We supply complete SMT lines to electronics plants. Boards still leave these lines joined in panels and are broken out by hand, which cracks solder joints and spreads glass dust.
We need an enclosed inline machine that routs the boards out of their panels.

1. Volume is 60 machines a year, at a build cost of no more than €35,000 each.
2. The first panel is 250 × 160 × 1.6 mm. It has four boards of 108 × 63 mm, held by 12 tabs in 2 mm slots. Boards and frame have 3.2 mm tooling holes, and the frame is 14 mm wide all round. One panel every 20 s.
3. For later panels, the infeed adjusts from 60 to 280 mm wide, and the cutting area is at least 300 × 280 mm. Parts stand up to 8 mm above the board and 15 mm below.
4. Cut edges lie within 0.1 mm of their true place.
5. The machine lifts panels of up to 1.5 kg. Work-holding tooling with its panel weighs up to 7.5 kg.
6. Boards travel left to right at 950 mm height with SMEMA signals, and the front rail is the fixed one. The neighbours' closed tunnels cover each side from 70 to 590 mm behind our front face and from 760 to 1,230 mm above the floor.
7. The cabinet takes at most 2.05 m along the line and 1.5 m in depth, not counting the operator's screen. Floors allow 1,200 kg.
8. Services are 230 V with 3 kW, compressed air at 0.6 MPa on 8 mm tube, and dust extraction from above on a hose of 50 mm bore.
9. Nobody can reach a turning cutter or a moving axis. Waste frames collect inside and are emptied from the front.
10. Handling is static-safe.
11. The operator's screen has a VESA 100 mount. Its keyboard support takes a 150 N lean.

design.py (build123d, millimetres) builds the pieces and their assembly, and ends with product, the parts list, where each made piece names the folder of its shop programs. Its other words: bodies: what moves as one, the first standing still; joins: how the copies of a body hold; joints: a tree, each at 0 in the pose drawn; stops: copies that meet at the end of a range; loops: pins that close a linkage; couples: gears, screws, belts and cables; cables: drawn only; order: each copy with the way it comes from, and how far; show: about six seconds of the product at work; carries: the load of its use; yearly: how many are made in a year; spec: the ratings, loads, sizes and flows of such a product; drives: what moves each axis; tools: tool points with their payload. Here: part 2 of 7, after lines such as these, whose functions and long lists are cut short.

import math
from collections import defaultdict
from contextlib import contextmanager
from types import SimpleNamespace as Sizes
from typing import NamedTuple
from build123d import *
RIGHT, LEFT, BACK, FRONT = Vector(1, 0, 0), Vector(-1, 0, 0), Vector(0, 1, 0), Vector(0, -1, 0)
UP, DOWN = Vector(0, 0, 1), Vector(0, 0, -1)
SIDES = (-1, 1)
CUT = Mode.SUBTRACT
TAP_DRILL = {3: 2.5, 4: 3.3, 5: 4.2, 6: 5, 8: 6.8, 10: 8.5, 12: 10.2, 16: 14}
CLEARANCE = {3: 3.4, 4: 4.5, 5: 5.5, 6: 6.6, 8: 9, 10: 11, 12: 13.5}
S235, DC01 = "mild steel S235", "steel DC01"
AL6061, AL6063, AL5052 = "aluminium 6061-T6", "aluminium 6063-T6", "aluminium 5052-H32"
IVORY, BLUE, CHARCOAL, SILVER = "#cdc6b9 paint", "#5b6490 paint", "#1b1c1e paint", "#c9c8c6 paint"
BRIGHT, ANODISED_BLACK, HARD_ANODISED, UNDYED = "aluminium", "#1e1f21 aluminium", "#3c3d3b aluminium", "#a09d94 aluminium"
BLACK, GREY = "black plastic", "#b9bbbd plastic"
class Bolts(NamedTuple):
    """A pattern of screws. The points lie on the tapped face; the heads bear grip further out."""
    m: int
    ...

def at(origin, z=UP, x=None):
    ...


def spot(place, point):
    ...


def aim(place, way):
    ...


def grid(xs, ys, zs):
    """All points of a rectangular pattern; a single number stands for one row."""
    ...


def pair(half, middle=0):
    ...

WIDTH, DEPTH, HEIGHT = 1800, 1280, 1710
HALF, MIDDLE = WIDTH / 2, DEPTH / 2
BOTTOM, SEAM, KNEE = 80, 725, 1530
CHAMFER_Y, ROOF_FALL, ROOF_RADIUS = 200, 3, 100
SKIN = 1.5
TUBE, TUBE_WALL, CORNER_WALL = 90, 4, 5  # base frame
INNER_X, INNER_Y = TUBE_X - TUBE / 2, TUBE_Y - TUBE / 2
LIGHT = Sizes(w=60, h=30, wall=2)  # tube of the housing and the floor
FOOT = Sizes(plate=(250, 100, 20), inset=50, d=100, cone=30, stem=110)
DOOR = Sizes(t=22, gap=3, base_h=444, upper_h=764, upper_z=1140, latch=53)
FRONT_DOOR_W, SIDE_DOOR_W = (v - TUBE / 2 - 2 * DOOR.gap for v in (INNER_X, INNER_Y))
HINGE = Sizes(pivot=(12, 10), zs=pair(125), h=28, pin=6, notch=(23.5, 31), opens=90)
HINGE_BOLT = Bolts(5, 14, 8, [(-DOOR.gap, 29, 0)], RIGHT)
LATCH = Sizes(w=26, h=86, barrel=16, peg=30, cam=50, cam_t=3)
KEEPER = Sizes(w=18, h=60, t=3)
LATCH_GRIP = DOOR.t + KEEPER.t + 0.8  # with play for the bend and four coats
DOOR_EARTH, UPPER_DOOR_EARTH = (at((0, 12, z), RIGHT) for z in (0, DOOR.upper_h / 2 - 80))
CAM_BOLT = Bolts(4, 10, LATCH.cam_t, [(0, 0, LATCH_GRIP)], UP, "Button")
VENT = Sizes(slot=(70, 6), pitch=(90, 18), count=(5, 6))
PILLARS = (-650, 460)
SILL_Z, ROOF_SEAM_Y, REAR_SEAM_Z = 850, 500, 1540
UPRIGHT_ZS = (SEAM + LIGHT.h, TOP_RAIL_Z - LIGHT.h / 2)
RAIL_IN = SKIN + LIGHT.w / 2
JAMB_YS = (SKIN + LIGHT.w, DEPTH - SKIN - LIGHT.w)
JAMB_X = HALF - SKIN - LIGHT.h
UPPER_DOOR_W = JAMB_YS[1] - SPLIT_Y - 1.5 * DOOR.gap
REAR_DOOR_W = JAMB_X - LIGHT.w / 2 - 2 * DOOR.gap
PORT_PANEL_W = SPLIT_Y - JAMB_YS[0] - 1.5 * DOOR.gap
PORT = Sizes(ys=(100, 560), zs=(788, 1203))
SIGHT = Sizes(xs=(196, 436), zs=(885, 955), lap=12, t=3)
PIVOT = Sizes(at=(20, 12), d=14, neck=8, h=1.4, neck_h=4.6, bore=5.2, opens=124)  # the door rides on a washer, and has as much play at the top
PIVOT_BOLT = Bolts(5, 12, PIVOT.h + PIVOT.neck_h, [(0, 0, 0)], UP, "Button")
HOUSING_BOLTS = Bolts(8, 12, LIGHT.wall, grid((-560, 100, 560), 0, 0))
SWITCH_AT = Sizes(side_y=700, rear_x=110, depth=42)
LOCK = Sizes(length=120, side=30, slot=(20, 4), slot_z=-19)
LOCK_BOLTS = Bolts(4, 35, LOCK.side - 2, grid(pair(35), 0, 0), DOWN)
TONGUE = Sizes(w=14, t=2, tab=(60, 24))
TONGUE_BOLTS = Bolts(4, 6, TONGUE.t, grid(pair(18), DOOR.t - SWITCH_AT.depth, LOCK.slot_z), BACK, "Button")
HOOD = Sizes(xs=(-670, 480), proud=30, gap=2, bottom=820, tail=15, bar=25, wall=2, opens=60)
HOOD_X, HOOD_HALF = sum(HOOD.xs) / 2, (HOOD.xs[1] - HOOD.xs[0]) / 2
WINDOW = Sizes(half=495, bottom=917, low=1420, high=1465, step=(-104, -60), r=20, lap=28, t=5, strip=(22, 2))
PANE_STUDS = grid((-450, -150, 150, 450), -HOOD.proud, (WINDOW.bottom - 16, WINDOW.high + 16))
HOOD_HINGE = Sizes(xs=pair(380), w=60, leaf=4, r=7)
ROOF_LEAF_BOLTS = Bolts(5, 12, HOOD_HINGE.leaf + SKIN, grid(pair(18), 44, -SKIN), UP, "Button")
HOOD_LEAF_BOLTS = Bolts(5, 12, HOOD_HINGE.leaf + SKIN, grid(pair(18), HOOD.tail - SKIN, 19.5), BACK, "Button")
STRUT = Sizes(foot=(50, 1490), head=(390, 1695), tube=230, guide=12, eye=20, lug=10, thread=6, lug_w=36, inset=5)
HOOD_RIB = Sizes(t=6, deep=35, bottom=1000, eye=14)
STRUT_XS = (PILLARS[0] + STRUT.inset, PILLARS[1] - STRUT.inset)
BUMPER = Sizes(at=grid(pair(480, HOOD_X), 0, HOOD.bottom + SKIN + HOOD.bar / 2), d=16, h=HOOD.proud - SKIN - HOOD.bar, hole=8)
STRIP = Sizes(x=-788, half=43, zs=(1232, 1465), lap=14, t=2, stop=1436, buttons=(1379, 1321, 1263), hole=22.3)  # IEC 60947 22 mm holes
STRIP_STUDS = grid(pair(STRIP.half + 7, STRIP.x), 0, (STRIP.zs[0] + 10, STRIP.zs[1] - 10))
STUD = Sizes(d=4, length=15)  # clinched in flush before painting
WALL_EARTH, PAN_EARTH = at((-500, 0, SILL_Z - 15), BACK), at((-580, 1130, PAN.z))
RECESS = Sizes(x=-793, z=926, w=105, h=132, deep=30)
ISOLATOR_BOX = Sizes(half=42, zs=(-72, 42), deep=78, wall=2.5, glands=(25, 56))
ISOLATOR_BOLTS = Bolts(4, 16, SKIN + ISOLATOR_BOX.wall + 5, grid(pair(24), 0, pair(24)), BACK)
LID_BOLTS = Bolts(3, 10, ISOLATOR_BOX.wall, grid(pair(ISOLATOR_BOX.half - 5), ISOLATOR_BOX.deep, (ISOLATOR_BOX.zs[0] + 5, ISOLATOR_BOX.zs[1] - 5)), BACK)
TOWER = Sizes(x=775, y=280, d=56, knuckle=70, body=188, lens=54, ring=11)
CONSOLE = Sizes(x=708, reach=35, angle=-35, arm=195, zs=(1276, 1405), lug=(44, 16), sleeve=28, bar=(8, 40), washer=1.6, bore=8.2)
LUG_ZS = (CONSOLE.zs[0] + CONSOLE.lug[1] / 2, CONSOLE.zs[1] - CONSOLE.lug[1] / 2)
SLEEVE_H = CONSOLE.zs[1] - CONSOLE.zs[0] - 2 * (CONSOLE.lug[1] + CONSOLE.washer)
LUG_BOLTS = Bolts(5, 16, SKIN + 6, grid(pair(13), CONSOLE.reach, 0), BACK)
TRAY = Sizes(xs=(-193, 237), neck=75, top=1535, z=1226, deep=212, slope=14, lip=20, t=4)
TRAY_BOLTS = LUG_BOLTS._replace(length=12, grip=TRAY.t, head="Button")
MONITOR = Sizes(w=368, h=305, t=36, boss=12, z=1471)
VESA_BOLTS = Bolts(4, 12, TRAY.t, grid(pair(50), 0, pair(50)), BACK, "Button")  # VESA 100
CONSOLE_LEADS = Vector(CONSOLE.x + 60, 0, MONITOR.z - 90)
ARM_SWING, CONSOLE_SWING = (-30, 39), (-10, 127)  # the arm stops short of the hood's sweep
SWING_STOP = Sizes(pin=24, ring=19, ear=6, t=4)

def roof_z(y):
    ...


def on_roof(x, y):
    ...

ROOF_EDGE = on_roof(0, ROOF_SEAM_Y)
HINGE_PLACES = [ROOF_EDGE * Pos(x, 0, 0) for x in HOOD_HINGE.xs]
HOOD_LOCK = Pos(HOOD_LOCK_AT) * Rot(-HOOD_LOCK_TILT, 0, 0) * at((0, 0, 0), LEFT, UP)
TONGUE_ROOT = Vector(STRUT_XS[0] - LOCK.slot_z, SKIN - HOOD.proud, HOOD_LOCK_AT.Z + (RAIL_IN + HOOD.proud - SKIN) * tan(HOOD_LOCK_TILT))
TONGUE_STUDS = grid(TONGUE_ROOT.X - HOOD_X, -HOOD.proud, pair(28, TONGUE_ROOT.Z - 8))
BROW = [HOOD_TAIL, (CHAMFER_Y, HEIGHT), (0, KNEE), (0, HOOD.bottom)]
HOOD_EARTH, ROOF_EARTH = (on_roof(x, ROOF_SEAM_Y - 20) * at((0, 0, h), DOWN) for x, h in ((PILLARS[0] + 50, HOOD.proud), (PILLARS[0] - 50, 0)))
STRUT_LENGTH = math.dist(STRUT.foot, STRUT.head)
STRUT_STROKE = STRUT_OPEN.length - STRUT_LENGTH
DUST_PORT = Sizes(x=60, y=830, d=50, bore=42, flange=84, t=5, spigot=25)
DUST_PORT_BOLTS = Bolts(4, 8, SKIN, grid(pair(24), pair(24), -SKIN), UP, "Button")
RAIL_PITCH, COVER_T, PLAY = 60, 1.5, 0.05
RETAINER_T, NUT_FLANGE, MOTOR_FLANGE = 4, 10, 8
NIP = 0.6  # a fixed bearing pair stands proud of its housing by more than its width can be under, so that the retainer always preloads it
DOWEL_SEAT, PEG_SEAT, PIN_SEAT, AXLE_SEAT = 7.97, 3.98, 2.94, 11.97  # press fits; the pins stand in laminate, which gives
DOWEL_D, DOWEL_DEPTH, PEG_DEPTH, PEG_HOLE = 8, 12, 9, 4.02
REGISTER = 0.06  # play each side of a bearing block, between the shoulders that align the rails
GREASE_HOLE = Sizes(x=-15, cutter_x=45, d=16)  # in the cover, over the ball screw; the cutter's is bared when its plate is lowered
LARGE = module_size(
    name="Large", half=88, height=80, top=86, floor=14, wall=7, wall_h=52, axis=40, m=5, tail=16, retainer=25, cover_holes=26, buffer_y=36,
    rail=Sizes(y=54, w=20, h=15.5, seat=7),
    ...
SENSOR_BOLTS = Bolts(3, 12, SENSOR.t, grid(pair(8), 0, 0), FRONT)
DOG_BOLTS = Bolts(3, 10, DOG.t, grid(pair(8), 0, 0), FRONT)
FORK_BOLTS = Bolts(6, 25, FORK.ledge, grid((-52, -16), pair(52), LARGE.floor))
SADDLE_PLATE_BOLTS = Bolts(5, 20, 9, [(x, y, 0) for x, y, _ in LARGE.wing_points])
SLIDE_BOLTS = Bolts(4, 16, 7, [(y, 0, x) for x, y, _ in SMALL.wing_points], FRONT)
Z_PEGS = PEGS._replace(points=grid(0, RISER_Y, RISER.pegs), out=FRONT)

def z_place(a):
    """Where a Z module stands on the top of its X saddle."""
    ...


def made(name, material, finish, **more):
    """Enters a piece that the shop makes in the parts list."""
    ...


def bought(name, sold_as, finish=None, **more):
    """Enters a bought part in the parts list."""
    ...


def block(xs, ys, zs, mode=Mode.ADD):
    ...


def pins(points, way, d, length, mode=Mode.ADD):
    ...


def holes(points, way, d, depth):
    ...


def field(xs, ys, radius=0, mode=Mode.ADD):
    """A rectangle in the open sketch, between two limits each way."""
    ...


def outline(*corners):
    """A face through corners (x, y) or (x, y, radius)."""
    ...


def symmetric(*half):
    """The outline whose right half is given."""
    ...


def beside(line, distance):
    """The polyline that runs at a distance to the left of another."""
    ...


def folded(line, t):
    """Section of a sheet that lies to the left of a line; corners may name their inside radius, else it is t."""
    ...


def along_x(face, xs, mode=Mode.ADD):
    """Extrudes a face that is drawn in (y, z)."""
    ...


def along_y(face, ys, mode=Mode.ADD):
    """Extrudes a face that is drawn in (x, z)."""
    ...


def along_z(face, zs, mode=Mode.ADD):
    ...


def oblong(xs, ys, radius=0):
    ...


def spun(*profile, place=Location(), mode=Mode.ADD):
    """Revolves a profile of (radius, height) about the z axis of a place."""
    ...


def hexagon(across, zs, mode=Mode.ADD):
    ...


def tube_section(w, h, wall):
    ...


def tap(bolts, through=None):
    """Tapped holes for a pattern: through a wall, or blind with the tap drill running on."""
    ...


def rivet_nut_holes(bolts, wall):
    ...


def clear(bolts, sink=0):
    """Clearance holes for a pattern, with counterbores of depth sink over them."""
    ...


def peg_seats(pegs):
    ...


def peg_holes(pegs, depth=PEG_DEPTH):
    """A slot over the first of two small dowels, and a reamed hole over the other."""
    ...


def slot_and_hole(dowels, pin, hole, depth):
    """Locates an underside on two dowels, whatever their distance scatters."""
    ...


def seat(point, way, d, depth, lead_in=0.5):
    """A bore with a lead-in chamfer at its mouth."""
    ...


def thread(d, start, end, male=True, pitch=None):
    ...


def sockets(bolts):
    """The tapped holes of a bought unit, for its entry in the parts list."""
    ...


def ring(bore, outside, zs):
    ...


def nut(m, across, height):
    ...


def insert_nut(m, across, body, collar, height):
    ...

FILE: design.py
@bought("Levelling foot", "levelling foot M16, pad 100, 15 kN", "#3a3b3a paint", material="steel", grams=620,
        threads=[thread(16, (0, 0, FOOT.cone + 10), (0, 0, FOOT.stem))])
def make_levelling_foot():
    with BuildPart() as part:
        spun((0, 0), (FOOT.d / 2 - 2, 0), (FOOT.d / 2, 3), (FOOT.d / 2, 10, 4), (16, FOOT.cone), (8, FOOT.cone), (8, FOOT.stem), (0, FOOT.stem))
        hexagon(24, (FOOT.cone, FOOT.cone + 10))
    return part.part


@bought("Foot nut", "ISO4032 M16", "blackened steel")
def make_foot_nut():
    return nut(16, 24, 14.8)


def base_skin(half, inner):
    with BuildPart() as part:
        with BuildSketch():
            field(pair(half), pair((SEAM - BOTTOM) / 2))
            for s in SIDES:
                field((s * TUBE / 2, s * inner), pair(DOOR.base_h / 2 + DOOR.gap), 1, CUT)
        extrude(amount=SKIN)
    return part.part


@made("Long skin", DC01, IVORY)
def make_long_skin():
    return base_skin(HALF, INNER_X)


@made("End skin", DC01, IVORY)
def make_end_skin():
    return base_skin(MIDDLE - SKIN, INNER_Y)


# ---------------------------------------------------------------- Doors: x from the hinge, y inward
def door_pan(w, h):
    """A sheet with four flanges, whose corners are relieved."""
    relief = 2 * SKIN + 0.5
    along_z(folded([(0, DOOR.t), (0, 0), (w, 0), (w, DOOR.t)], SKIN), pair(h / 2 - relief))
    along_x(folded([(DOOR.t, h / 2), (0, h / 2), (0, -h / 2), (DOOR.t, -h / 2)], SKIN), (relief, w - relief))


def latch_holes(w):
    holes([(w - DOOR.latch, 0, 0)], BACK, LATCH.barrel + 0.5, SKIN)
    holes(grid(w - DOOR.latch, 0, pair(LATCH.peg)), BACK, 6.5, SKIN)


def base_door(w, vented=False):
    with BuildPart() as part:
        door_pan(w, DOOR.base_h)
        for z in HINGE.zs:
            block((0, HINGE.notch[0]), (0, DOOR.t), pair(HINGE.notch[1] / 2, z), CUT)
        latch_holes(w)
        holes([DOOR_EARTH.position], RIGHT, STUD.d, SKIN)
        if vented:
            with BuildSketch(Plane.XZ):
                with Locations((w / 2, 0)), GridLocations(*VENT.pitch, *VENT.count):
                    SlotOverall(*VENT.slot)
            extrude(amount=-SKIN, mode=CUT)
    return part.part


@made("Front door", DC01, IVORY)
def make_front_door():
    return base_door(FRONT_DOOR_W)


@made("Side door", DC01, IVORY)
def make_side_door():
    return base_door(SIDE_DOOR_W)


@made("Vented door", DC01, IVORY)
def make_vented_door():
    return base_door(FRONT_DOOR_W, vented=True)


def upper_door(w, sight=False):
    with BuildPart() as part:
        door_pan(w, DOOR.upper_h)
        holes([(*PIVOT.at, -DOOR.upper_h / 2)], UP, PIVOT.neck + 0.3, DOOR.upper_h)
        latch_holes(w)
        holes([UPPER_DOOR_EARTH.position], RIGHT, STUD.d, SKIN)
        if sight:
            along_y(oblong([JAMB_X - DOOR.gap - x for x in SIGHT.xs], [z - DOOR.upper_z for z in SIGHT.zs], 8), (0, SKIN), CUT)
    return part.part


@made("Upper side door", DC01, IVORY)
def make_upper_side_door():
    return upper_door(UPPER_DOOR_W)


@made("Rear door", DC01, IVORY)
def make_rear_door():
    return upper_door(REAR_DOOR_W)


@made("Sight door", DC01, IVORY)
def make_sight_door():
    return upper_door(REAR_DOOR_W, sight=True)


@made("Sight pane", "acrylic", "clear")
def make_sight_pane():
    with BuildPart() as part:
        with BuildSketch():
            RectangleRounded(SIGHT.xs[1] - SIGHT.xs[0] + 2 * SIGHT.lap, SIGHT.zs[1] - SIGHT.zs[0] + 2 * SIGHT.lap, 10)
        extrude(amount=SIGHT.t)
    return part.part


@made("Left port panel", DC01, IVORY)
def make_left_port_panel():
    with BuildPart() as part:
        add(make_right_port_panel())
        mirror(about=Plane.XY, mode=Mode.REPLACE)
    return part.part


@made("Right port panel", DC01, IVORY)
def make_right_port_panel():
    with BuildPart() as part:
        door_pan(PORT_PANEL_W, DOOR.upper_h)
        along_y(oblong([y - JAMB_YS[0] - DOOR.gap for y in PORT.ys], [z - DOOR.upper_z for z in PORT.zs], 2), (0, SKIN), CUT)
    return part.part


DOOR_HINGE, DOOR_LATCH = "concealed cabinet hinge CL203 with weld-on pin", "quarter-turn handle lock MS720 with detent"


@bought("Hinge block", DOOR_HINGE, "black paint", material="steel", grams=60)
def make_hinge_block():
    x, y = HINGE.pivot
    with BuildPart() as part:
        along_z(outline((0.5 - DOOR.gap, -1), (x + 9, -1, 4), (x + 9, y + 8, 6), (5, y + 8), (5, 36), (-DOOR.gap, 36), (-DOOR.gap, 4)), pair(HINGE.h / 2))
        holes([(x, y, -HINGE.h / 2)], UP, HINGE.pin + 0.1, HINGE.h)
        clear(HINGE_BOLT)
    return part.part


@bought("Hinge pin", DOOR_HINGE, "black paint", material="mild steel S235", grams=35)
def make_hinge_pin():
    x, y = HINGE.pivot
    with BuildPart() as part:
        pins([(x, y, -HINGE.h / 2 - 1)], UP, HINGE.pin, HINGE.h + 2)
        for s in SIDES:
            block((x - 5, x + 5), (SKIN, y + 5), (s * (HINGE.h / 2 + 0.05), s * (HINGE.h / 2 + 4)))
            block((x - 5, x + 40), (SKIN, SKIN + 3), (s * (HINGE.h / 2 + 0.05), s * (HINGE.h / 2 + 14)))
    return part.part


@bought("Latch body", DOOR_LATCH, "#77756c paint", material="zinc", grams=80, threads=[thread(16, (0, 0, 1), (0, 0, 20), pitch=1.5)])
def make_latch_body():
    with BuildPart() as part:
        with BuildSketch():
            SlotOverall(LATCH.h, LATCH.w, rotation=90)
        extrude(amount=-3)
        chamfer(part.edges().group_by(Axis.Z)[0], 1.5)
        pins([(0, 0, 0)], UP, LATCH.barrel, LATCH_GRIP - 0.1)
        pins(grid(0, pair(LATCH.peg), 0), UP, 6, 3)
        holes([(0, 0, -3)], UP, 10.1, 30)
    return part.part


@bought("Latch handle", DOOR_LATCH, "chrome", material="zinc", grams=35, threads=sockets(CAM_BOLT))
def make_latch_handle():
    top = LATCH_GRIP
    with BuildPart() as part:
        with BuildSketch(Plane.XY.offset(-3.05)):
            SlotOverall(LATCH.h - 16, LATCH.w - 12, rotation=90)
        extrude(amount=-3)
        pins([(0, 0, top)], DOWN, 10, top + 4)
        block(pair(3.5), pair(3.5), (top, top + LATCH.cam_t - 0.2))
        tap(CAM_BOLT)
        clear(CAM_BOLT)
        block(pair(1), pair(3), (-7, 6), CUT)  # keyway
    return part.part


@bought("Latch key", DOOR_LATCH, "chrome", material="brass", grams=6)
def make_latch_key():
    with BuildPart() as part:
        block(pair(1), pair(3), (-14, 6))
        pins([(-1, 0, -21)], RIGHT, 18, 2)
        holes([(-1, 0, -25)], RIGHT, 4, 2)
    return part.part


@bought("Latch nut", "ISO4035 M16x1.5")
def make_latch_nut():
    return nut(16, 24, 8)


@made("Latch cam", S235, "zinc steel")
def make_latch_cam():
    with BuildPart() as part:
        with BuildSketch():
            field((-10, LATCH.cam), pair(10), 6)
            Rectangle(7.2, 7.2, mode=CUT)
        extrude(amount=LATCH.cam_t)
    return part.part


@made("Keeper", S235, IVORY)
def make_keeper():
    with BuildPart() as part:
        with BuildSketch(Plane.XZ):
            field((-KEEPER.w, 0), pair(KEEPER.h / 2), 1)
        extrude(amount=-KEEPER.t)
    return part.part


@made("Pivot bush", "brass C360", "brass")
def make_pivot_bush():
    r, top = PIVOT.bore / 2, PIVOT.h + PIVOT.neck_h
    with BuildPart() as part:
        spun((r, 0), (PIVOT.d / 2, 0), (PIVOT.d / 2, PIVOT.h), (PIVOT.neck / 2, PIVOT.h), (PIVOT.neck / 2, top - 0.3), (PIVOT.neck / 2 - 0.3, top), (r, top))
    return part.part


GUARD_LOCK = "tongue guard lock switch 24 V 3 W, 1300 N, two channels, locked by spring and freed by power"


@bought("Door lock", GUARD_LOCK, "#e0b400 plastic", grams=260)
@bought("Hood lock", GUARD_LOCK, "#e0b400 plastic", grams=260)
@bought("Bin lock", GUARD_LOCK, "#e0b400 plastic", grams=260)
def make_guard_lock():
    with BuildPart() as part:
        along_z(oblong(pair(LOCK.length / 2), pair(LOCK.side / 2), 3), (-LOCK.side, 0))
        block(pair(LOCK.slot[0] / 2), pair(LOCK.side / 2), pair(LOCK.slot[1] / 2, LOCK.slot_z), CUT)
        clear(LOCK_BOLTS, sink=LOCK.side)
    return part.part


@bought("Door tongue", "straight tongue for a guard lock", "stainless steel", grams=20)
@bought("Bin tongue", "straight tongue for a guard lock", "stainless steel", grams=20)
def make_door_tongue():
    root = DOOR.t - SWITCH_AT.depth
    with BuildPart() as part:
        along_y(oblong(pair(25), pair(7, LOCK.slot_z), 2), (root, root + TONGUE.t))
        block(pair(TONGUE.w / 2), (root, 6), pair(TONGUE.t / 2, LOCK.slot_z))
        block(pair(3.5), pair(3), (-LOCK.side, 0), CUT)  # the bolt's eye
        clear(TONGUE_BOLTS)
    return part.part


@made("Tongue tab", S235, IVORY)
def make_tongue_tab():
    """Hangs from a door's top flange."""
    (w, h), root, top = TONGUE.tab, DOOR.t - SWITCH_AT.depth, -DOOR.gap - SKIN
    with BuildPart() as part:
        along_y(oblong(pair(w / 2), (top - h, top), 1), (root - KEEPER.t, root))
        tap(TONGUE_BOLTS, KEEPER.t)
    return part.part


# ---------------------------------------------------------------- Housing
def pivot_holes(points, out):
    rivet_nut_holes(PIVOT_BOLT._replace(points=points, out=out), LIGHT.wall)


def sill_rail(side):
    """The housing's lower rail at the front (-1) or the rear (1)."""
    bolts = HOUSING_BOLTS.moved(Pos(0, side * (LIGHT.w - TUBE) / 2, -LIGHT.h / 2))
    with BuildPart() as part:
        along_x(tube_section(LIGHT.w, LIGHT.h, LIGHT.wall), pair(HALF - SKIN))
        clear(bolts, sink=LIGHT.h)
        if side > 0:
            pivot_holes(grid(pair(JAMB_X - DOOR.gap - PIVOT.at[0]), RAIL_IN - PIVOT.at[1], LIGHT.h / 2), UP)
    return part.part


@made("Front sill rail", S235, IVORY)
def make_front_sill_rail():
    return sill_rail(-1)


@made("Rear sill rail", S235, IVORY)
def make_rear_sill_rail():
    return sill_rail(1)


@made("Rear lintel", S235, IVORY)
def make_rear_lintel():
    with BuildPart() as part:
        along_x(tube_section(LIGHT.w, LIGHT.h, LIGHT.wall), pair(HALF - SKIN))
        pivot_holes(grid(pair(JAMB_X - DOOR.gap - PIVOT.at[0]), RAIL_IN - PIVOT.at[1], -LIGHT.h / 2), DOWN)
        rivet_nut_holes(LOCK_BOLTS.moved(*[Pos(x, RAIL_IN - SWITCH_AT.depth, -LIGHT.h / 2) for x in pair(SWITCH_AT.rear_x)]), LIGHT.wall)
    return part.part


@made("Side sill rail", S235, IVORY)
def make_side_sill_rail():
    """Drilled for either hand."""
    with BuildPart() as part:
        along_y(tube_section(LIGHT.w, LIGHT.h, LIGHT.wall), (JAMB_YS[0] - JAMB_YS[1], 0))
        pivot_holes(grid(pair(RAIL_IN - PIVOT.at[1]), -DOOR.gap - PIVOT.at[0], LIGHT.h / 2), UP)
    return part.part


@made("Side lintel", S235, IVORY)
def make_side_lintel():
    """Drilled for either hand."""
    switches = [Pos(x, SWITCH_AT.side_y - JAMB_YS[1], -LIGHT.h / 2) * Rot(0, 0, 90) for x in pair(RAIL_IN - SWITCH_AT.depth)]
    with BuildPart() as part:
        along_y(tube_section(LIGHT.w, LIGHT.h, LIGHT.wall), (RAIL_IN + 2 - JAMB_YS[1], 0))
        pivot_holes(grid(pair(RAIL_IN - PIVOT.at[1]), -DOOR.gap - PIVOT.at[0], -LIGHT.h / 2), DOWN)
        rivet_nut_holes(LOCK_BOLTS.moved(*switches), LIGHT.wall)
    return part.part


@made("Upright", S235, IVORY)
def make_upright():
    with BuildPart() as part:
        along_z(tube_section(LIGHT.h, LIGHT.w, LIGHT.wall), (0, UPRIGHT_ZS[1] - UPRIGHT_ZS[0]))
    return part.part


@made("Lock upright", S235, IVORY)
def make_lock_upright():
    with BuildPart() as part:
        add(make_upright())
        rivet_nut_holes(LOCK_BOLTS.moved(Pos(LIGHT.h / 2 - STRUT_XS[0], -RAIL_IN, -UPRIGHT_ZS[0]) * HOOD_LOCK), LIGHT.wall)
    return part.part


@made("Roof header", S235, IVORY)
def make_roof_header():
    with BuildPart() as part:
        along_x(Pos(LIGHT.w / 2, -SKIN - LIGHT.h / 2) * tube_section(LIGHT.w, LIGHT.h, LIGHT.wall), pair(HALF - SKIN))
        rivet_nut_holes(ROOF_LEAF_BOLTS.moved(*[Pos(HOOD_X + x, 0, 0) for x in HOOD_HINGE.xs]), LIGHT.wall)
    return part.part


@made("Front wall", DC01, IVORY)
def make_front_wall():
    """Sill, both pillars, their chamfers and the roof strips beside the hood."""
    with BuildPart() as part:
        along_x(folded([(ROOF_SEAM_Y, roof_z(ROOF_SEAM_Y)), (CHAMFER_Y, HEIGHT), (0, KNEE), (0, SEAM + 1)], SKIN), pair(HALF - SKIN))
        along_y(oblong(PILLARS, (SILL_Z, HEIGHT + 20), 5), (0, ROOF_SEAM_Y + 5), CUT)
        with BuildSketch(Plane.XZ):
            field(pair(STRIP.half, STRIP.x), STRIP.zs, 2)
            field(pair(RECESS.w / 2, RECESS.x), pair(RECESS.h / 2, RECESS.z), 2)
            with Locations((CONSOLE_LEADS.X, CONSOLE_LEADS.Z)):
                Circle(12.5)
        extrude(amount=-SKIN, mode=CUT)
        clear(LUG_BOLTS.moved(*[Pos(CONSOLE.x, -CONSOLE.reach, z) for z in LUG_ZS]))
        holes([on_roof(TOWER.x, TOWER.y).position], aim(ROOF_EDGE, DOWN), 20.5, SKIN)
        holes([*STRIP_STUDS, WALL_EARTH.position], BACK, STUD.d, SKIN)
        holes([ROOF_EARTH.position], aim(ROOF_EARTH, UP), STUD.d, SKIN)
        holes(BUMPER.at, BACK, BUMPER.hole, SKIN)
    return part.part


@made("Roof", DC01, IVORY)
def make_roof():
    port = on_roof(DUST_PORT.x, DUST_PORT.y)
    with BuildPart() as part:
        along_x(folded([(DEPTH, REAR_SEAM_Z), (DEPTH, roof_z(DEPTH), ROOF_RADIUS), (ROOF_SEAM_Y, roof_z(ROOF_SEAM_Y))], SKIN), pair(HALF - SKIN))
        holes([port.position], aim(port, DOWN), DUST_PORT.d + 1, SKIN)
        clear(DUST_PORT_BOLTS.moved(port))
        clear(ROOF_LEAF_BOLTS.moved(*HINGE_PLACES).moved(Pos(HOOD_X, 0, 0)))
    return part.part


@made("Rear wall", DC01, IVORY)
def make_rear_wall():
    with BuildPart() as part:
        with BuildSketch(Plane.XZ):
            field(pair(HALF - SKIN), (SEAM + 1, REAR_SEAM_Z))
            for s in SIDES:
                field((s * LIGHT.w / 2, s * JAMB_X), pair(DOOR.upper_h / 2 + DOOR.gap, DOOR.upper_z), 1, CUT)
        extrude(amount=SKIN)
    return part.part


@made("Side wall", DC01, IVORY)
def make_side_wall():
    with BuildPart() as part:
        with BuildSketch(Plane.YZ):
            add(outline((0, SEAM + 1), (DEPTH, SEAM + 1), (DEPTH, roof_z(DEPTH), ROOF_RADIUS + SKIN), (CHAMFER_Y, HEIGHT, 2 * SKIN), (0, KNEE, 2 * SKIN)))
            field(JAMB_YS, pair(DOOR.upper_h / 2 + DOOR.gap, DOOR.upper_z), 1, CUT)
        extrude(amount=SKIN / 2, both=True)
    return part.part


@made("Dust port", AL6061, BRIGHT)
def make_dust_port():
    r, bore, under = DUST_PORT.d / 2, DUST_PORT.bore / 2, -SKIN - DUST_PORT.t
    low, high = under - DUST_PORT.spigot, DUST_PORT.spigot - SKIN
    with BuildPart() as part:
        spun((bore, low), (r - 1, low), (r, low + 1), (r, under), (DUST_PORT.flange / 2, under), (DUST_PORT.flange / 2, -SKIN),
             (r, -SKIN), (r, high - 1), (r - 1, high), (bore, high))
        tap(DUST_PORT_BOLTS, DUST_PORT.t)
    return part.part


# ---------------------------------------------------------------- Hood
@made("Window frame", DC01, CHARCOAL)
def make_window_frame():
    w = WINDOW
    top = beside(BROW, SKIN - HOOD.proud)[2][1]
    with BuildPart() as part:
        along_z(folded([(-HOOD_HALF, -HOOD.gap), (-HOOD_HALF, -HOOD.proud), (HOOD_HALF, -HOOD.proud), (HOOD_HALF, -HOOD.gap)], SKIN),
                (HOOD.bottom + 2 * SKIN + 0.5, top))
        along_x(folded([(-HOOD.proud, top), (-HOOD.proud, HOOD.bottom), (-HOOD.gap, HOOD.bottom)], SKIN), pair(HOOD_HALF - 2 * SKIN - 0.5))
        along_y(outline((-w.half, w.bottom, w.r), (w.half, w.bottom, w.r), (w.half, w.high, w.r), (w.step[1], w.high, w.r),
                        (w.step[0], w.low, w.r), (-w.half, w.low, w.r)), (-HOOD.proud, SKIN - HOOD.proud), CUT)
        holes(PANE_STUDS + TONGUE_STUDS, BACK, STUD.d, SKIN)
    return part.part


@made("Hood top", DC01, BLUE)
def make_hood_top():
    inside = beside(BROW, SKIN - HOOD.proud)
    flange = [tuple(spot(ROOF_EDGE, (0, HOOD.tail - SKIN, h)))[1:] for h in (HOOD.proud - SKIN, HOOD.gap)]
    with BuildPart() as part:
        along_x(folded([inside[2], inside[1], *flange], SKIN), pair(HOOD_HALF))
        clear(HOOD_LEAF_BOLTS.moved(*HINGE_PLACES))
        holes([HOOD_EARTH.position + LEFT * HOOD_X], aim(HOOD_EARTH, UP), STUD.d, SKIN)
    return part.part


@made("Hood cheek", DC01, BLUE)
def make_hood_cheek():
    high, low = beside(BROW, SKIN - HOOD.proud), beside(BROW, -HOOD.gap)
    tail = [tuple(spot(ROOF_EDGE, (0, HOOD.tail - SKIN, h)))[1:] for h in (HOOD.proud - SKIN, HOOD.gap)]
    heel = (low[2][0] + (high[2][1] - low[2][1]) * CHAMFER_Y / (HEIGHT - KNEE), high[2][1])
    with BuildPart() as part:
        along_x(outline(high[2], (*high[1], 2 * SKIN), (*tail[0], 2 * SKIN), tail[1], low[1], heel), pair(SKIN / 2))
    return part.part


@made("Hood hinge bar", S235, BLUE)
def make_hood_hinge_bar():
    with BuildPart() as part:
        along_x(Pos(HOOD.tail - SKIN - HOOD.bar / 2, HOOD.proud - SKIN - HOOD.bar / 2) * tube_section(HOOD.bar, HOOD.bar, HOOD.wall), pair(HOOD_HALF - SKIN - 3))
        rivet_nut_holes(HOOD_LEAF_BOLTS.moved(*[Pos(x, 0, 0) for x in HOOD_HINGE.xs]), HOOD.wall)
    return part.part


@made("Hood sill bar", S235, CHARCOAL)
def make_hood_sill_bar():
    with BuildPart() as part:
        along_x(tube_section(HOOD.bar, HOOD.bar, HOOD.wall), pair(HOOD_HALF - SKIN - 3))
    return part.part


@made("Window", "PC", "clear")
def make_window():
    with BuildPart() as part:
        along_y(oblong(pair(WINDOW.half + 15), (WINDOW.bottom - WINDOW.lap, WINDOW.high + WINDOW.lap), 10), (0, WINDOW.t))
        holes([(x, 0, z) for x, _, z in PANE_STUDS], BACK, 7, WINDOW.t)  # room to expand
    return part.part


@made("Window strip", DC01, CHARCOAL)
def make_window_strip():
    with BuildPart() as part:
        with BuildSketch(Plane.XZ):
            RectangleRounded(2 * WINDOW.half, WINDOW.strip[0], 3)
            with Locations(*{(x, 0) for x, _, _ in PANE_STUDS}):
                Circle(CLEARANCE[4] / 2, mode=CUT)
        extrude(amount=-WINDOW.strip[1])
    return part.part


@bought("Wall stud", "STUD M4x15", IVORY)
@bought("Window stud", "STUD M4x15", CHARCOAL)
@bought("Earth stud", "STUD M4x15", IVORY)
def make_stud():
    with BuildPart() as part:
        pins([(0, 0, 0)], UP, STUD.d, STUD.length)
    return part.part


@bought("Earth washer", "ISO7089 M4")
def make_earth_washer():
    return ring(4.3, 9, (0, 0.8))


@bought("Hood bumper", "push-in rubber bumper 16 x 3.5", "black rubber", material="rubber", grams=1)
def make_hood_bumper():
    r, stem = BUMPER.d / 2, BUMPER.hole / 2
    with BuildPart() as part:
        spun((0, BUMPER.h), (r, BUMPER.h, 1), (r, 0), (stem, 0), (stem, -SKIN), (stem + 0.6, -SKIN), (stem - 1, -SKIN - 4), (0, -SKIN - 4))
    return part.part


BUTT_HINGE, GAS_SPRING = "butt hinge 60 wide, stainless", "gas spring 8/18 with eyes, 500 N"
LOCKING_SPRING = GAS_SPRING + ", with safety locking tube"


@bought("Roof leaf", BUTT_HINGE, "stainless steel", grams=80)
def make_roof_leaf():
    h, y = HOOD_HINGE, HOOD.tail + HOOD_HINGE.r
    with BuildPart() as part:
        block(pair(h.w / 2), (y + h.r + 1, 54), (0, h.leaf))
        for x in (-h.w / 2, h.w / 4):
            pins([(x, y, h.r)], RIGHT, 2 * h.r - 1, h.w / 4)
            block((x, x + h.w / 4), (y, y + h.r + 1), (0, h.leaf))
        pins([(-h.w / 2, y, h.r)], RIGHT, 6, h.w)
        clear(ROOF_LEAF_BOLTS)
    return part.part


@bought("Hood leaf", BUTT_HINGE, "stainless steel", grams=60)
def make_hood_leaf():
    h, y = HOOD_HINGE, HOOD.tail + HOOD_HINGE.r
    with BuildPart() as part:
        block(pair(h.w / 2), (HOOD.tail, HOOD.tail + h.leaf), (2 * h.r, 27))
        block(pair(h.w / 4 - 0.1), (HOOD.tail, HOOD.tail + h.leaf), (h.r, 2 * h.r))
        pins([(0.1 - h.w / 4, y, h.r)], RIGHT, 2 * h.r - 1, h.w / 2 - 0.2)
        holes([(-h.w / 2, y, h.r)], RIGHT, 6.1, h.w)
        clear(HOOD_LEAF_BOLTS)
    return part.part


@made("Strut lug", S235, IVORY)
def make_strut_lug():
    with BuildPart() as part:
        with BuildSketch(Plane.YZ):
            field((-STRUT.lug_w, 12), pair(STRUT.lug_w / 2), 6)
            Circle(3, mode=CUT)  # M6
        extrude(amount=STRUT.lug / 2, both=True)
    return part.part


@made("Hood rib", S235, CHARCOAL)
def make_hood_rib():
    """Runs under the hood's skin from the hinge bar down beside the window, and takes a gas spring."""
    line = [tuple(spot(ROOF_EDGE, (0, HOOD.tail - SKIN - HOOD.bar, 0)))[1:], *BROW[1:3], (0, HOOD_RIB.bottom)]
    high, low = (beside(line, SKIN - HOOD.proud + depth) for depth in (0, HOOD_RIB.deep))
    with BuildPart() as part:
        with BuildSketch(Plane.YZ):
            add(outline(high[0], (*high[1], 5), (*high[2], 5), high[3], (*low[3], 30), (*low[2], 30), (*low[1], 30), (*low[0], 8)))
            with Locations(STRUT.head):
                Circle(HOOD_RIB.eye)
                Circle(3, mode=CUT)  # M6
        extrude(amount=HOOD_RIB.t / 2, both=True)
    return part.part


def strut_eye(z):
    pins([(0.1 - STRUT.eye / 2, 0, z)], RIGHT, 16, STRUT.eye - 0.2)
    holes([(-STRUT.eye / 2, 0, z)], RIGHT, 8.1, STRUT.eye)


@bought("Locking spring tube", LOCKING_SPRING, "black paint", grams=170)
@bought("Gas spring tube", GAS_SPRING, "black paint", grams=170)
def make_gas_spring_tube():
    with BuildPart() as part:
        spun((0, 0), (5, 0), (5, 12), (9, 14), (9, STRUT.tube), (4.05, STRUT.tube),
             (4.05, STRUT.tube - STRUT.guide), (8, STRUT.tube - STRUT.guide), (8, 30), (0, 30))
        strut_eye(0)
    return part.part


@bought("Gas spring rod", GAS_SPRING, "chrome", grams=130)
def make_gas_spring_rod():
    """Its piston meets the rod guide when the hood is fully open."""
    piston = STRUT.tube - STRUT.guide - STRUT_STROKE
    with BuildPart() as part:
        pins([(0, 0, piston)], UP, 8, STRUT_LENGTH - piston)
        pins([(0, 0, piston)], DOWN, 15.9, 8)
        strut_eye(STRUT_LENGTH)
    return part.part


@bought("Locking spring rod", LOCKING_SPRING, "chrome", grams=220)
def make_locking_spring_rod():
    """With the hood open its sleeve springs in before the tube's end, and props the hood until it is pressed aside."""
    root, tip = STRUT_LENGTH - 28, STRUT.tube - STRUT_STROKE + 2
    with BuildPart() as part:
        spun((0, root), (10.5, root), (10.5, tip), (9.5, tip), (9.5, root - 12), (0, root - 12))
        block(pair(11), (2, 11), (tip, root - 12), CUT)
        add(make_gas_spring_rod())
    return part.part


@bought("Shoulder screw", "shoulder screw 8 x 20, M6 x 5", "blackened steel", grams=15, threads=[thread(6, (0, 0, 0), (0, 0, -STRUT.thread))])
def make_shoulder_screw():
    with BuildPart() as part:
        spun((0, -STRUT.thread), (3, -STRUT.thread), (3, 0), (4, 0), (4, STRUT.eye), (6.5, STRUT.eye), (6.5, STRUT.eye + 5.5), (0, STRUT.eye + 5.5))
        hexagon(4, (STRUT.eye + 2, STRUT.eye + 5.5), CUT)
    return part.part


@bought("Hood tongue", "angled tongue for a guard lock on a hinged guard", "stainless steel", grams=35)
def make_hood_tongue():
    x, y, _ = TONGUE_ROOT
    with BuildPart() as part:
        with BuildSketch(Plane(HOOD_LOCK).offset(LOCK.slot_z)):
            field(pair(TONGUE.w / 2), (-90, 6))
            Rectangle(7, 6, mode=CUT)  # the bolt's eye
        extrude(amount=TONGUE.t / 2, both=True)
        split(bisect_by=Plane(TONGUE_ROOT, z_dir=BACK))
        along_y(oblong(pair(7, x), (TONGUE_STUDS[0][2] - 7, TONGUE_STUDS[1][2] + 7), 2), (y, y + TONGUE.t))
        holes([(x, y, z) for *_, z in TONGUE_STUDS], BACK, CLEARANCE[4], TONGUE.t)
    return part.part


# ---------------------------------------------------------------- Controls, tower and console
@made("Control strip", DC01, "#3b3a35 paint")
def make_control_strip():
    with BuildPart() as part:
        with BuildSketch(Plane.XZ):
            field(pair(STRIP.half + STRIP.lap), (STRIP.zs[0] - STRIP.lap, STRIP.zs[1] + STRIP.lap), 4)
            with Locations(*[(0, z) for z in (STRIP.stop, *STRIP.buttons)]):
                Circle(STRIP.hole / 2, mode=CUT)
            with Locations(*[(x - STRIP.x, z) for x, _, z in STRIP_STUDS]):
                Circle(CLEARANCE[4] / 2, mode=CUT)
        extrude(amount=-STRIP.t)
    return part.part


BUTTON_THREAD = [thread(22, (0, 0, -1), (0, 0, -14), pitch=1)]


@bought("Stop button", "emergency stop switch 22 mm, mushroom 40, 2 NC, 24 V", "#a3202a plastic", grams=60, threads=BUTTON_THREAD)
def make_stop_button():
    with BuildPart() as part:
        spun((0, -45), (10, -45), (10, -14), (11, -14), (11, 0), (14.5, 0), (14.5, 9), (10, 9), (10, 16), (20, 18), (20, 30, 5), (0, 32))
    return part.part


@bought("Push button", "metal push button switch 22 mm with lamp, 24 V", "chrome", grams=30, threads=BUTTON_THREAD)
def make_push_button():
    with BuildPart() as part:
        spun((0, -36), (10, -36), (10, -14), (11, -14), (11, 0), (12.5, 0), (12.5, 1.5), (10.5, 3), (8.5, 3), (8.5, 1.5), (8, 1.5), (8, 3.5), (0, 4))
    return part.part


@bought("Button nut", "panel nut M22 x 1", "chrome", grams=5, threads=[thread(22, (0, 0, 0), (0, 0, 4), male=False, pitch=1)])
def make_button_nut():
    return nut(22, 26, 4)


@made("Isolator recess", DC01, IVORY)
def make_isolator_recess():
    w, h = RECESS.w / 2 + SKIN, RECESS.h / 2 + SKIN
    rim, relief = SKIN - RECESS.deep, 2 * SKIN + 0.5
    with BuildPart() as part:
        along_z(folded([(w, rim), (w, SKIN), (-w, SKIN), (-w, rim)], SKIN), pair(h - relief))
        along_x(folded([(rim, -h), (SKIN, -h), (SKIN, h), (rim, h)], SKIN), pair(w - relief))
        holes([(0, 0, 0)], BACK, 12, SKIN)
        clear(ISOLATOR_BOLTS)
    return part.part


ISOLATOR_HANDLE = "rotary isolator handle with detents, red on yellow, 75 x 90"


@bought("Isolator plate", ISOLATOR_HANDLE, "#e2a462 plastic", grams=40, threads=sockets(ISOLATOR_BOLTS))
def make_isolator_plate():
    with BuildPart() as part:
        along_y(oblong(pair(37.5), pair(45), 5), (-12, 0))
        tap(ISOLATOR_BOLTS)
        holes([(0, 0, 0)], FRONT, 8.1, 12)
    return part.part


@bought("Isolator knob", ISOLATOR_HANDLE, "#b3170f plastic", grams=35)
def make_isolator_knob():
    with BuildPart() as part:
        spun((0, -15), (4, -15), (4, 12 + PLAY), (33, 12 + PLAY), (31, 26, 3), (0, 26), place=at((0, 0, 0), FRONT))
        along_y(oblong(pair(7), pair(29), 5), (-42, -26))
    return part.part


@bought("Isolator", "main isolator switch 2 pole 230 V 32 A", BLACK, grams=180)
def make_isolator():
    with BuildPart() as part:
        along_y(oblong(pair(30), pair(30), 3), (SKIN + ISOLATOR_BOX.wall, ISOLATOR_BOLTS.grip))
        block(pair(18), (ISOLATOR_BOLTS.grip, 65), pair(30))
        holes([(0, 0, 0)], BACK, 8.1, 16)
        clear(ISOLATOR_BOLTS)
    return part.part


BOX_GLANDS = grid(0, ISOLATOR_BOX.glands, ISOLATOR_BOX.zs[0])


@bought("Isolator box", "insulating switch enclosure IP65, two M20 entries", GREY, material="PC",
        threads=sockets(LID_BOLTS) + [thread(20, p, Vector(p) + UP * 6, male=False, pitch=1.5) for p in BOX_GLANDS])
def make_isolator_box():
    b = ISOLATOR_BOX
    with BuildPart() as part:
        along_y(oblong(pair(b.half), b.zs, 5), (SKIN, b.deep))
        along_y(oblong(pair(b.half - b.wall), (b.zs[0] + 6, b.zs[1] - b.wall)), (SKIN + b.wall, b.deep), CUT)
        pins(LID_BOLTS.points, FRONT, 9, b.deep - SKIN)
        holes([(0, 0, 0)], BACK, 12, b.deep)
        holes(BOX_GLANDS, UP, 20, 6)
        clear(ISOLATOR_BOLTS)
        tap(LID_BOLTS)
    return part.part


@bought("Isolator lid", "sealed lid of the switch enclosure", GREY, material="PC")
def make_isolator_lid():
    b = ISOLATOR_BOX
    with BuildPart() as part:
        along_y(oblong(pair(b.half), b.zs, 5), (b.deep, b.deep + b.wall))
        clear(LID_BOLTS)
    return part.part


SIGNAL_TOWER = "signal tower 56 mm, three LED lamps 24 V, folding foot"


@bought("Tower foot", SIGNAL_TOWER, "#d9d8d2 plastic", grams=260, threads=[thread(20, (0, 0, -1), (0, 0, -16), pitch=1.5)])
def make_tower_foot():
    """The knuckle is set so that the tower stands plumb on the sloping roof."""
    plumb, r = Rot(ROOF_FALL, 0, 0), TOWER.d / 2
    with BuildPart() as part:
        spun((0, -16), (10, -16), (10, 0), (22, 0), (22, 8), (15, 12), (15, 24), (0, 24))
        pins([spot(plumb, (-18, 0, 44))], RIGHT, 50, 36)
        pins([spot(plumb, (-24, 0, 44))], RIGHT, 16, 48)
        spun((0, 60), (18, 60), (r, TOWER.knuckle + 6), (r, TOWER.body), (0, TOWER.body), place=plumb)
    return part.part


def tower_drum(height, edge):
    with BuildPart() as part:
        pins([(0, 0, 0)], UP, TOWER.d, height)
        chamfer(part.edges().sort_by(Axis.Z)[-1], edge)
    return part.part


@bought("Green lens", SIGNAL_TOWER, "#12793a plastic", grams=45)
@bought("Amber lens", SIGNAL_TOWER, "#ee9a10 plastic", grams=45)
@bought("Red lens", SIGNAL_TOWER, "#d01e38 plastic", grams=45)
def make_tower_lens():
    return tower_drum(TOWER.lens, 0.5)


@bought("Tower ring", SIGNAL_TOWER, "#ecebe4 plastic", grams=8)
def make_tower_ring():
    return tower_drum(TOWER.ring, 0.5)


@bought("Tower cap", SIGNAL_TOWER, "#d9d8d2 plastic", grams=12)
def make_tower_cap():
    return tower_drum(18, 5)


@bought("Nut M20", "ISO4035 M20x1.5")
def make_nut_m20():
    return nut(20, 30, 10)


@made("Console backing", S235, IVORY)
def make_console_backing():  # spans the right pillar from upright to upright
    with BuildPart() as part:
        along_y(oblong((STRUT_XS[1] + LIGHT.h, JAMB_X), (CONSOLE.zs[0] - 30, CONSOLE.zs[1] + 30), 2), (SKIN, LUG_BOLTS.grip))
        holes([CONSOLE_LEADS], BACK, 36, LUG_BOLTS.grip)
        clear(LUG_BOLTS.moved(*[Pos(CONSOLE.x, -CONSOLE.reach, z) for z in LUG_ZS]))
    return part.part


@made("Console lug", AL6061, ANODISED_BLACK)
def make_console_lug():
    w, t = CONSOLE.lug
    with BuildPart() as part:
        along_z(symmetric((14, -14, 12), (w / 2, CONSOLE.reach - 16, 10), (w / 2, CONSOLE.reach)), pair(t / 2))
        holes([(0, 0, t / 2)], DOWN, CONSOLE.bore, t)
        holes([(0, SWING_STOP.pin, t / 2)], DOWN, DOWEL_SEAT, t)
        tap(LUG_BOLTS)
    return part.part


@made("Arm sleeve", S235, SILVER)
def make_arm_sleeve():
    r = CONSOLE.sleeve / 2
    with BuildPart() as part:
        spun((CONSOLE.bore / 2, 0), (r - 1, 0), (r, 1), (r, SLEEVE_H - 1), (r - 1, SLEEVE_H), (CONSOLE.bore / 2, SLEEVE_H))
    return part.part

@made("Arm bar", S235, SILVER)
def make_arm_bar():
    t, h = CONSOLE.bar
    with BuildPart() as part:
        with BuildSketch(Plane.XZ):
            field((CONSOLE.sleeve / 2, CONSOLE.arm - CONSOLE.sleeve / 2), (0, h))
            with Locations(*[(x, 13) for x in pair(50, CONSOLE.arm / 2)]):
                Circle(4.5, mode=CUT)  # for cable ties
        extrude(amount=t / 2, both=True)
    return part.part


def swing_stop(angles):
    """A collar on a sleeve; the pin of the lower lug runs between its ears, from one angle to the other."""
    k = SWING_STOP
    with BuildPart() as part:
        with BuildSketch():
            Circle(k.ring)
            for s, angle in zip(SIDES, sorted(angles)):
                with Locations(Rot(0, 0, angle)):
                    field((0, k.pin + 4), (s * 4, s * (4 + k.ear)), 1)
            Circle(CONSOLE.sleeve / 2 + 0.1, mode=CUT)
        extrude(amount=k.t)
    return part.part


@made("Arm stop", S235, SILVER)
def make_arm_stop():
    return swing_stop([90 - CONSOLE.angle - turn for turn in ARM_SWING])


@made("Console stop", S235, SILVER)
def make_console_stop():
    return swing_stop([turn - 90 for turn in CONSOLE_SWING])


@bought("Friction washer", "NYLON M8")
def make_friction_washer():
    return ring(8.4, 16, (0, CONSOLE.washer))


@bought("Pivot nut", "ISO7040 M8")
def make_pivot_nut():
    return insert_nut(8, 13, 6.8, 11.5, 9.2)


@made("Keyboard tray", S235, SILVER)
def make_keyboard_tray():
    """The upright that carries the monitor, its back at y = 0, and the sloping tray."""
    slope = Pos(0, 0, TRAY.z) * Rot(TRAY.slope, 0, 0)
    lip, toe = (tuple(spot(slope, (0, -TRAY.deep, h)))[1:] for h in (TRAY.lip, 0))
    with BuildPart() as part:
        along_x(folded([lip, toe, (0, TRAY.z), (0, TRAY.top)], TRAY.t), TRAY.xs)
        for s in SIDES:
            extrude(slope * Pos(0, 0, -1) * oblong((s * TRAY.neck, s * 300), (-16, 150), 3), 400, dir=aim(slope, UP), mode=CUT)
        clear(VESA_BOLTS.moved(Pos(0, -TRAY.t, MONITOR.z)))
        clear(TRAY_BOLTS.moved(*[Pos(0, CONSOLE.reach, z) * Rot(0, 0, 180) for z in LUG_ZS]))
    return part.part


@bought("Monitor", "17 inch monitor 24 V 20 W, VESA 100", "#151614 plastic", grams=2400, threads=sockets(VESA_BOLTS))
def make_monitor():
    m = MONITOR
    with BuildPart() as part:
        along_y(oblong(pair(m.w / 2), pair(m.h / 2), 4), (-m.boss - m.t, -m.boss - m.t + 14))
        with BuildSketch(Plane.XZ.offset(m.boss + m.t - 14)):
            Rectangle(m.w - 8, m.h - 8)
        with BuildSketch(Plane.XZ.offset(m.boss)):
            Rectangle(m.w - 80, m.h - 70)
        loft()
        along_y(oblong(pair(60), pair(60), 8), (-m.boss, 0))
        along_y(oblong(pair(169), pair(135, 3)), (-m.boss - m.t, -m.boss - m.t + 2), CUT)  # screen
        tap(VESA_BOLTS)
    return part.part


@bought("Keyboard", "compact USB keyboard 330 x 170", "#2a2b29 plastic", grams=480)
def make_keyboard():
    with BuildPart() as part:
        along_z(oblong(pair(165), (0, 170), 6), (0, 11))
        with BuildSketch(Plane.XY.offset(11)):
            with Locations((0, 97)), GridLocations(21, 23, 15, 5):
                Rectangle(17, 18)
            field(pair(70), (18, 36))
            with Locations(*[(s * x, 27) for s in SIDES for x in (84, 105, 126, 147)]):
                Rectangle(17, 18)
        extrude(amount=3)
    return part.part


def grommet(hole, wall, bore):
    with BuildPart() as part:
        spun((bore / 2, 2), (hole / 2 + 3, 2), (hole / 2 + 3, 0), (hole / 2, 0), (hole / 2, -wall), (hole / 2 + 0.6, -wall), (hole / 2 - 0.5, -wall - 3), (bore / 2, -wall - 3))
    return part.part


@bought("Wall grommet", "rubber grommet 25", "black rubber", material="rubber", grams=3)
def make_wall_grommet():
    return grommet(25, SKIN, 20)


# ---------------------------------------------------------------- Linear modules
def corners(circle):
    return pair(round(circle / math.sqrt(8), 2))


def nut_bolts(a):
    across = corners(a.screw.circle)
    return Bolts(a.screw.m, 20, NUT_FLANGE, grid(-a.size.housing.length / 2, across, [a.size.axis + v for v in across]), LEFT)


def motor_bolts(motor):
    return Bolts(motor.m, 16, MOTOR_FLANGE, grid(corners(motor.circle), corners(motor.circle), 0), DOWN)


def motor_place(s):
    return at((s.drive.length, 0, s.axis), LEFT, BACK)


def rail_seats(s):
    """Depth under the walls, place of the shoulder that aligns the rail, and width."""
    return s.wall_h - s.floor, s.rail.y + s.rail.w / 2, s.rail.w


def beam_section(s, stock=0):
    """Right half of the extrusion, which comes with stock on each rail's seat and shoulder."""
    inner, (_, shoulder, width) = s.half - s.wall, rail_seats(s)
    pad = [(shoulder - width, s.floor + stock), (shoulder - width, s.floor)] if stock else []
    return [(s.half, 0), (s.half, s.wall_h), (inner, s.wall_h), (inner, s.floor + 2), (shoulder - stock, s.floor + 2), (shoulder - stock, s.floor + stock), *pad]


def beam(a):
    s = a.size
    with BuildPart() as part:
        along_x(symmetric(*beam_section(s)), a.ends)
        tap(a.rail_bolts.moved(*[Pos(0, y, 0) for y in pair(s.rail.y)]), s.floor)
        tap(SENSOR_BOLTS.moved(*a.sensors, a.splitter), s.wall)
        tap(s.tail_bolts.moved(Pos(a.ends[0] + s.tail, 0, 0)), s.floor)
        if not a.screw:
            tap(FORK_BOLTS.moved(Pos(-a.zone, 0, 0)), s.floor)
        else:
            tap(s.drive_bolts.moved(Pos(a.zone, 0, 0)), s.floor)
            if a.spare:
                tap(s.tail_bolts.moved(Pos(-a.zone, 0, 0)), s.floor)
        if s is LARGE:
            clear(a.feet, sink=s.floor - a.feet.grip)
            slot_and_hole(a.dowels, DOWEL_D, DOWEL_D, s.floor)
        else:
            tap(a.feet, s.floor)
            peg_holes(Z_PEGS.moved(z_place(a).inverse()), s.floor)
    return part.part


def cover(a):
    s = a.size
    half, skirt = s.saddle.wing - 2, s.saddle.top + 3
    with BuildPart() as part:
        along_x(folded([(half, skirt), (half, s.height), (-half, s.height), (-half, skirt)], COVER_T), (a.ends[0], max(a.ends[1], a.zone + 20)))
        clear(a.cover_bolts)
        if a.screw:
            holes([(a.grease_x, 0, s.roof)], UP, GREASE_HOLE.d, COVER_T)
    return part.part


def saddle(s):
    """A plate on four blocks, whose wings rise past the cover. A gallery leads from each nipple to the top port of a block."""
    d, belly = s.saddle, s.half - s.wall - 1.5
    with BuildPart() as part:
        along_x(symmetric((d.groove, s.axis + d.groove - 1), (d.groove, s.deck), (belly, s.deck), (belly, s.wall_h + 1), (s.half, s.wall_h + 1),
                          (s.half, s.top), (d.wing, s.top), (d.wing, d.top)), pair(d.length / 2))
        along_z(oblong(pair(d.window[0]), pair(d.window[1]), 7), (s.deck, d.top), CUT)
        clear(s.block_bolts.moved(*s.block_places), sink=d.top - s.deck - s.block_bolts.grip)
        clear(s.arm_bolts)
        tap((SADDLE_PLATE_BOLTS if s is LARGE else SLIDE_BOLTS)._replace(points=s.wing_points, out=UP))
        tap(DOG_BOLTS.moved(s.dog_place))
        peg_seats(s.wing_pegs.moved(Pos(0, 0, s.top)))
        for side, nipples in zip(SIDES, s.nipples):
            tap(nipples)
            holes(nipples.points, -nipples.out, TAP_DRILL[4], s.half - s.rail.y + 2)
            holes([(x, side * s.rail.y, z) for x, _, z in nipples.points], DOWN, 2.5, s.top)
    return part.part


def cross(s, bottom, top):
    """A block with two arms that lie under the saddle."""
    h, arm_z = s.housing, s.floor + s.rail.h + 1.5
    along_x(symmetric((h.half, bottom), (h.half, arm_z), (h.arm, arm_z), (h.arm, s.deck), (h.half, s.deck), (h.half, top)), pair(h.length / 2))
    tap(s.arm_bolts, s.deck - arm_z)


def nut_housing(a):
    s, length = a.size, a.size.housing.length
    with BuildPart() as part:
        cross(s, s.floor + 1.5, 2 * s.axis - s.floor)
        seat((-length / 2, 0, s.axis), RIGHT, a.screw.nut, length)
        tap(nut_bolts(a))
    return part.part


def drive_housing(s, motor):
    """Holds the fixed bearing pair at one end and the motor at the other, with a window for the coupling."""
    d, (_, outside, width) = s.drive, s.fixed
    with BuildPart() as part:
        along_y(outline((0, s.floor), (d.length - d.lip, s.floor), (d.length - d.lip, 1), (d.length, 1), (d.length, s.roof), (0, s.roof)), pair(d.half - REGISTER))
        along_z(oblong((width + 5, d.length - d.lip), pair(d.window), 9), (s.floor, s.roof), CUT)
        seat((0, 0, s.axis), RIGHT, outside, width - NIP)
        holes([(0, 0, s.axis)], RIGHT, outside - 5, width + 5)
        seat((d.length, 0, s.axis), LEFT, motor.pilot, 4)
        holes([(d.length, 0, s.axis)], LEFT, d.coupling[0] + 3, d.lip + 1)
        clear(s.drive_bolts, sink=s.roof)
        for bolts in (s.retainer_bolts, s.buffer_stud, s.cover_bolts.moved(Pos(10, 0, 0)), motor_bolts(motor).moved(motor_place(s))):
            tap(bolts)
    return part.part


def end_block(s):
    along_z(oblong((-s.tail, 0), pair(s.drive.half - REGISTER)), (s.floor, s.roof))
    clear(s.tail_bolts, sink=s.roof)
    tap(s.cover_bolts.moved(Pos(-s.tail / 2, 0, 0)))


def tail_block(s):
    with BuildPart() as part:
        end_block(s)
        seat((0, 0, s.axis), LEFT, s.loose[1], s.loose[2] + 3.5)  # the ring floats off the floor
        holes([(0, 0, s.axis)], LEFT, s.loose[1] - 4, s.tail)
        tap(s.buffer_stud._replace(out=RIGHT), s.tail)
    return part.part


def retainer(s):
    with BuildPart() as part:
        along_x(oblong(pair(s.retainer), pair(s.retainer, s.axis), 4), (-RETAINER_T - NIP, -NIP))
        holes([(-NIP, 0, s.axis)], LEFT, s.fixed[1] - 5, RETAINER_T)
        clear(s.retainer_bolts)
    return part.part


def rail_section(s, play=0):
    w, top = s.rail.w / 2 + play, s.floor + s.rail.h
    return symmetric((w, s.floor), (w, top - 8 + play), (w - 2, top - 6.5 + play), (w - 2, top - 5 - play), (w, top - 3.5 - play), (w, top + play))


def rail(a):
    with BuildPart() as part:
        along_x(rail_section(a.size), pair(a.zone - 1))
        clear(a.rail_bolts, sink=a.size.rail.h)
    return part.part


def guide_block(s):
    b = s.block
    with BuildPart() as part:
        block(pair(b.length / 2 - 9), pair(b.w / 2), (s.floor + b.under, s.deck))
        block(pair(b.length / 2), pair(b.w / 2 - 0.5), (s.floor + b.under, s.deck - 1))  # end caps with wipers
        along_x(rail_section(s, PLAY), pair(b.length / 2), CUT)
        tap(s.block_bolts)
    return part.part


def ball_screw(a):
    """Its ends are turned to drawing: a journal with a locknut thread and a drive end, and a floating journal."""
    s, r, z = a.size, a.screw.d / 2, a.zone
    fixed, loose, end, thread_end = s.fixed[0] / 2, s.loose[0] / 2, s.shaft_end / 2, z + s.drive.coupling[1] - 1
    tip, tail = z + s.drive.coupling[1] + s.drive.coupling[2] * 0.4, -z - 3 - s.loose[2]
    with BuildPart() as part:
        spun((0, tail), (loose - 0.5, tail), (loose, tail + 0.5), (loose, -z - 2), (loose + 2, -z - 2), (r, -z + 2), (r, z), (fixed, z), (fixed, thread_end),
             (end, thread_end), (end, tip - 0.5), (end - 0.5, tip), (0, tip), place=at((0, 0, s.axis), RIGHT))
    return part.part


def screw_set(a):
    """What the parts list says of a ball screw."""
    s, start = a.size, a.zone + a.size.fixed[2]
    return dict(sold_as=f"ball screw {a.screw.d} x {a.screw.lead} C5 with flanged nut", finish="steel",
                threads=[thread(s.fixed[0], (start, 0, s.axis), (a.zone + s.drive.coupling[1] - 1, 0, s.axis), pitch=1)])


def ball_nut(a):
    n, s = a.screw, a.size
    face = (-s.housing.length / 2 - NUT_FLANGE, 0, s.axis)
    with BuildPart() as part:
        with BuildSketch(Plane(face, x_dir=BACK, z_dir=RIGHT)):
            Circle(n.flange / 2)
            Rectangle(n.flange, n.flats, mode=Mode.INTERSECT)
        extrude(amount=NUT_FLANGE)
        pins([face], RIGHT, n.nut - 0.03, n.length)
        holes([face], RIGHT, n.d + 2 * PLAY, n.length)
        clear(nut_bolts(a))
        holes(grid(face[0], pair(n.circle / 2), s.axis), RIGHT, CLEARANCE[n.m], NUT_FLANGE)
    return part.part


def locknut(s):
    d, h = s.locknut
    with BuildPart() as part:
        with BuildSketch():
            Circle(d / 2)
            Circle(s.fixed[0] / 2, mode=CUT)
            with PolarLocations(d / 2, 4):
                Rectangle(3, 4, mode=CUT)
        extrude(amount=h)
    return part.part


def coupling(s, motor):
    """Two clamp hubs and a disc pack."""
    d, _, length = s.drive.coupling
    r, a, b, half = d / 2, s.shaft_end / 2, motor.shaft[0] / 2, length * 0.45
    with BuildPart() as part:
        spun((a, 0), (r, 0), (r, half - 2), (r - 2, half - 2), (r - 2, half + 2), (r, half + 2), (r, length), (b, length), (b, half), (a, half))
        for zs in ((0, half - 4), (half + 4, length)):
            block((0, r), pair(0.5), zs, CUT)
    return part.part


def servo_case(m):
    """The flange face is at z = 0; the sockets for power and encoder stand on the +x side."""
    half, notch, cap = m.flange / 2, corners(m.circle)[1] - 6, -m.length + 24
    with BuildPart() as part:
        along_z(oblong(pair(half), pair(half), 4), (-MOTOR_FLANGE, 0))
        with BuildSketch(Plane.XY.offset(cap)):
            RectangleRounded(m.flange, 2 * notch, 2)
            RectangleRounded(2 * notch, m.flange, 2)
        extrude(amount=-cap - MOTOR_FLANGE)
        spun((0, cap), (half - 3, cap), (half - 3, -m.length, 3), (0, -m.length))
        pins([(0, 0, 0)], UP, m.pilot - 0.03, 3)
        for z in (cap - 12, cap + 16):
            block((half - 6, half + 12), pair(9), pair(8, z))
        holes([(0, 0, 3)], DOWN, m.shaft[0] + 2 * PLAY, m.length - 20)
        clear(motor_bolts(m))
    return part.part
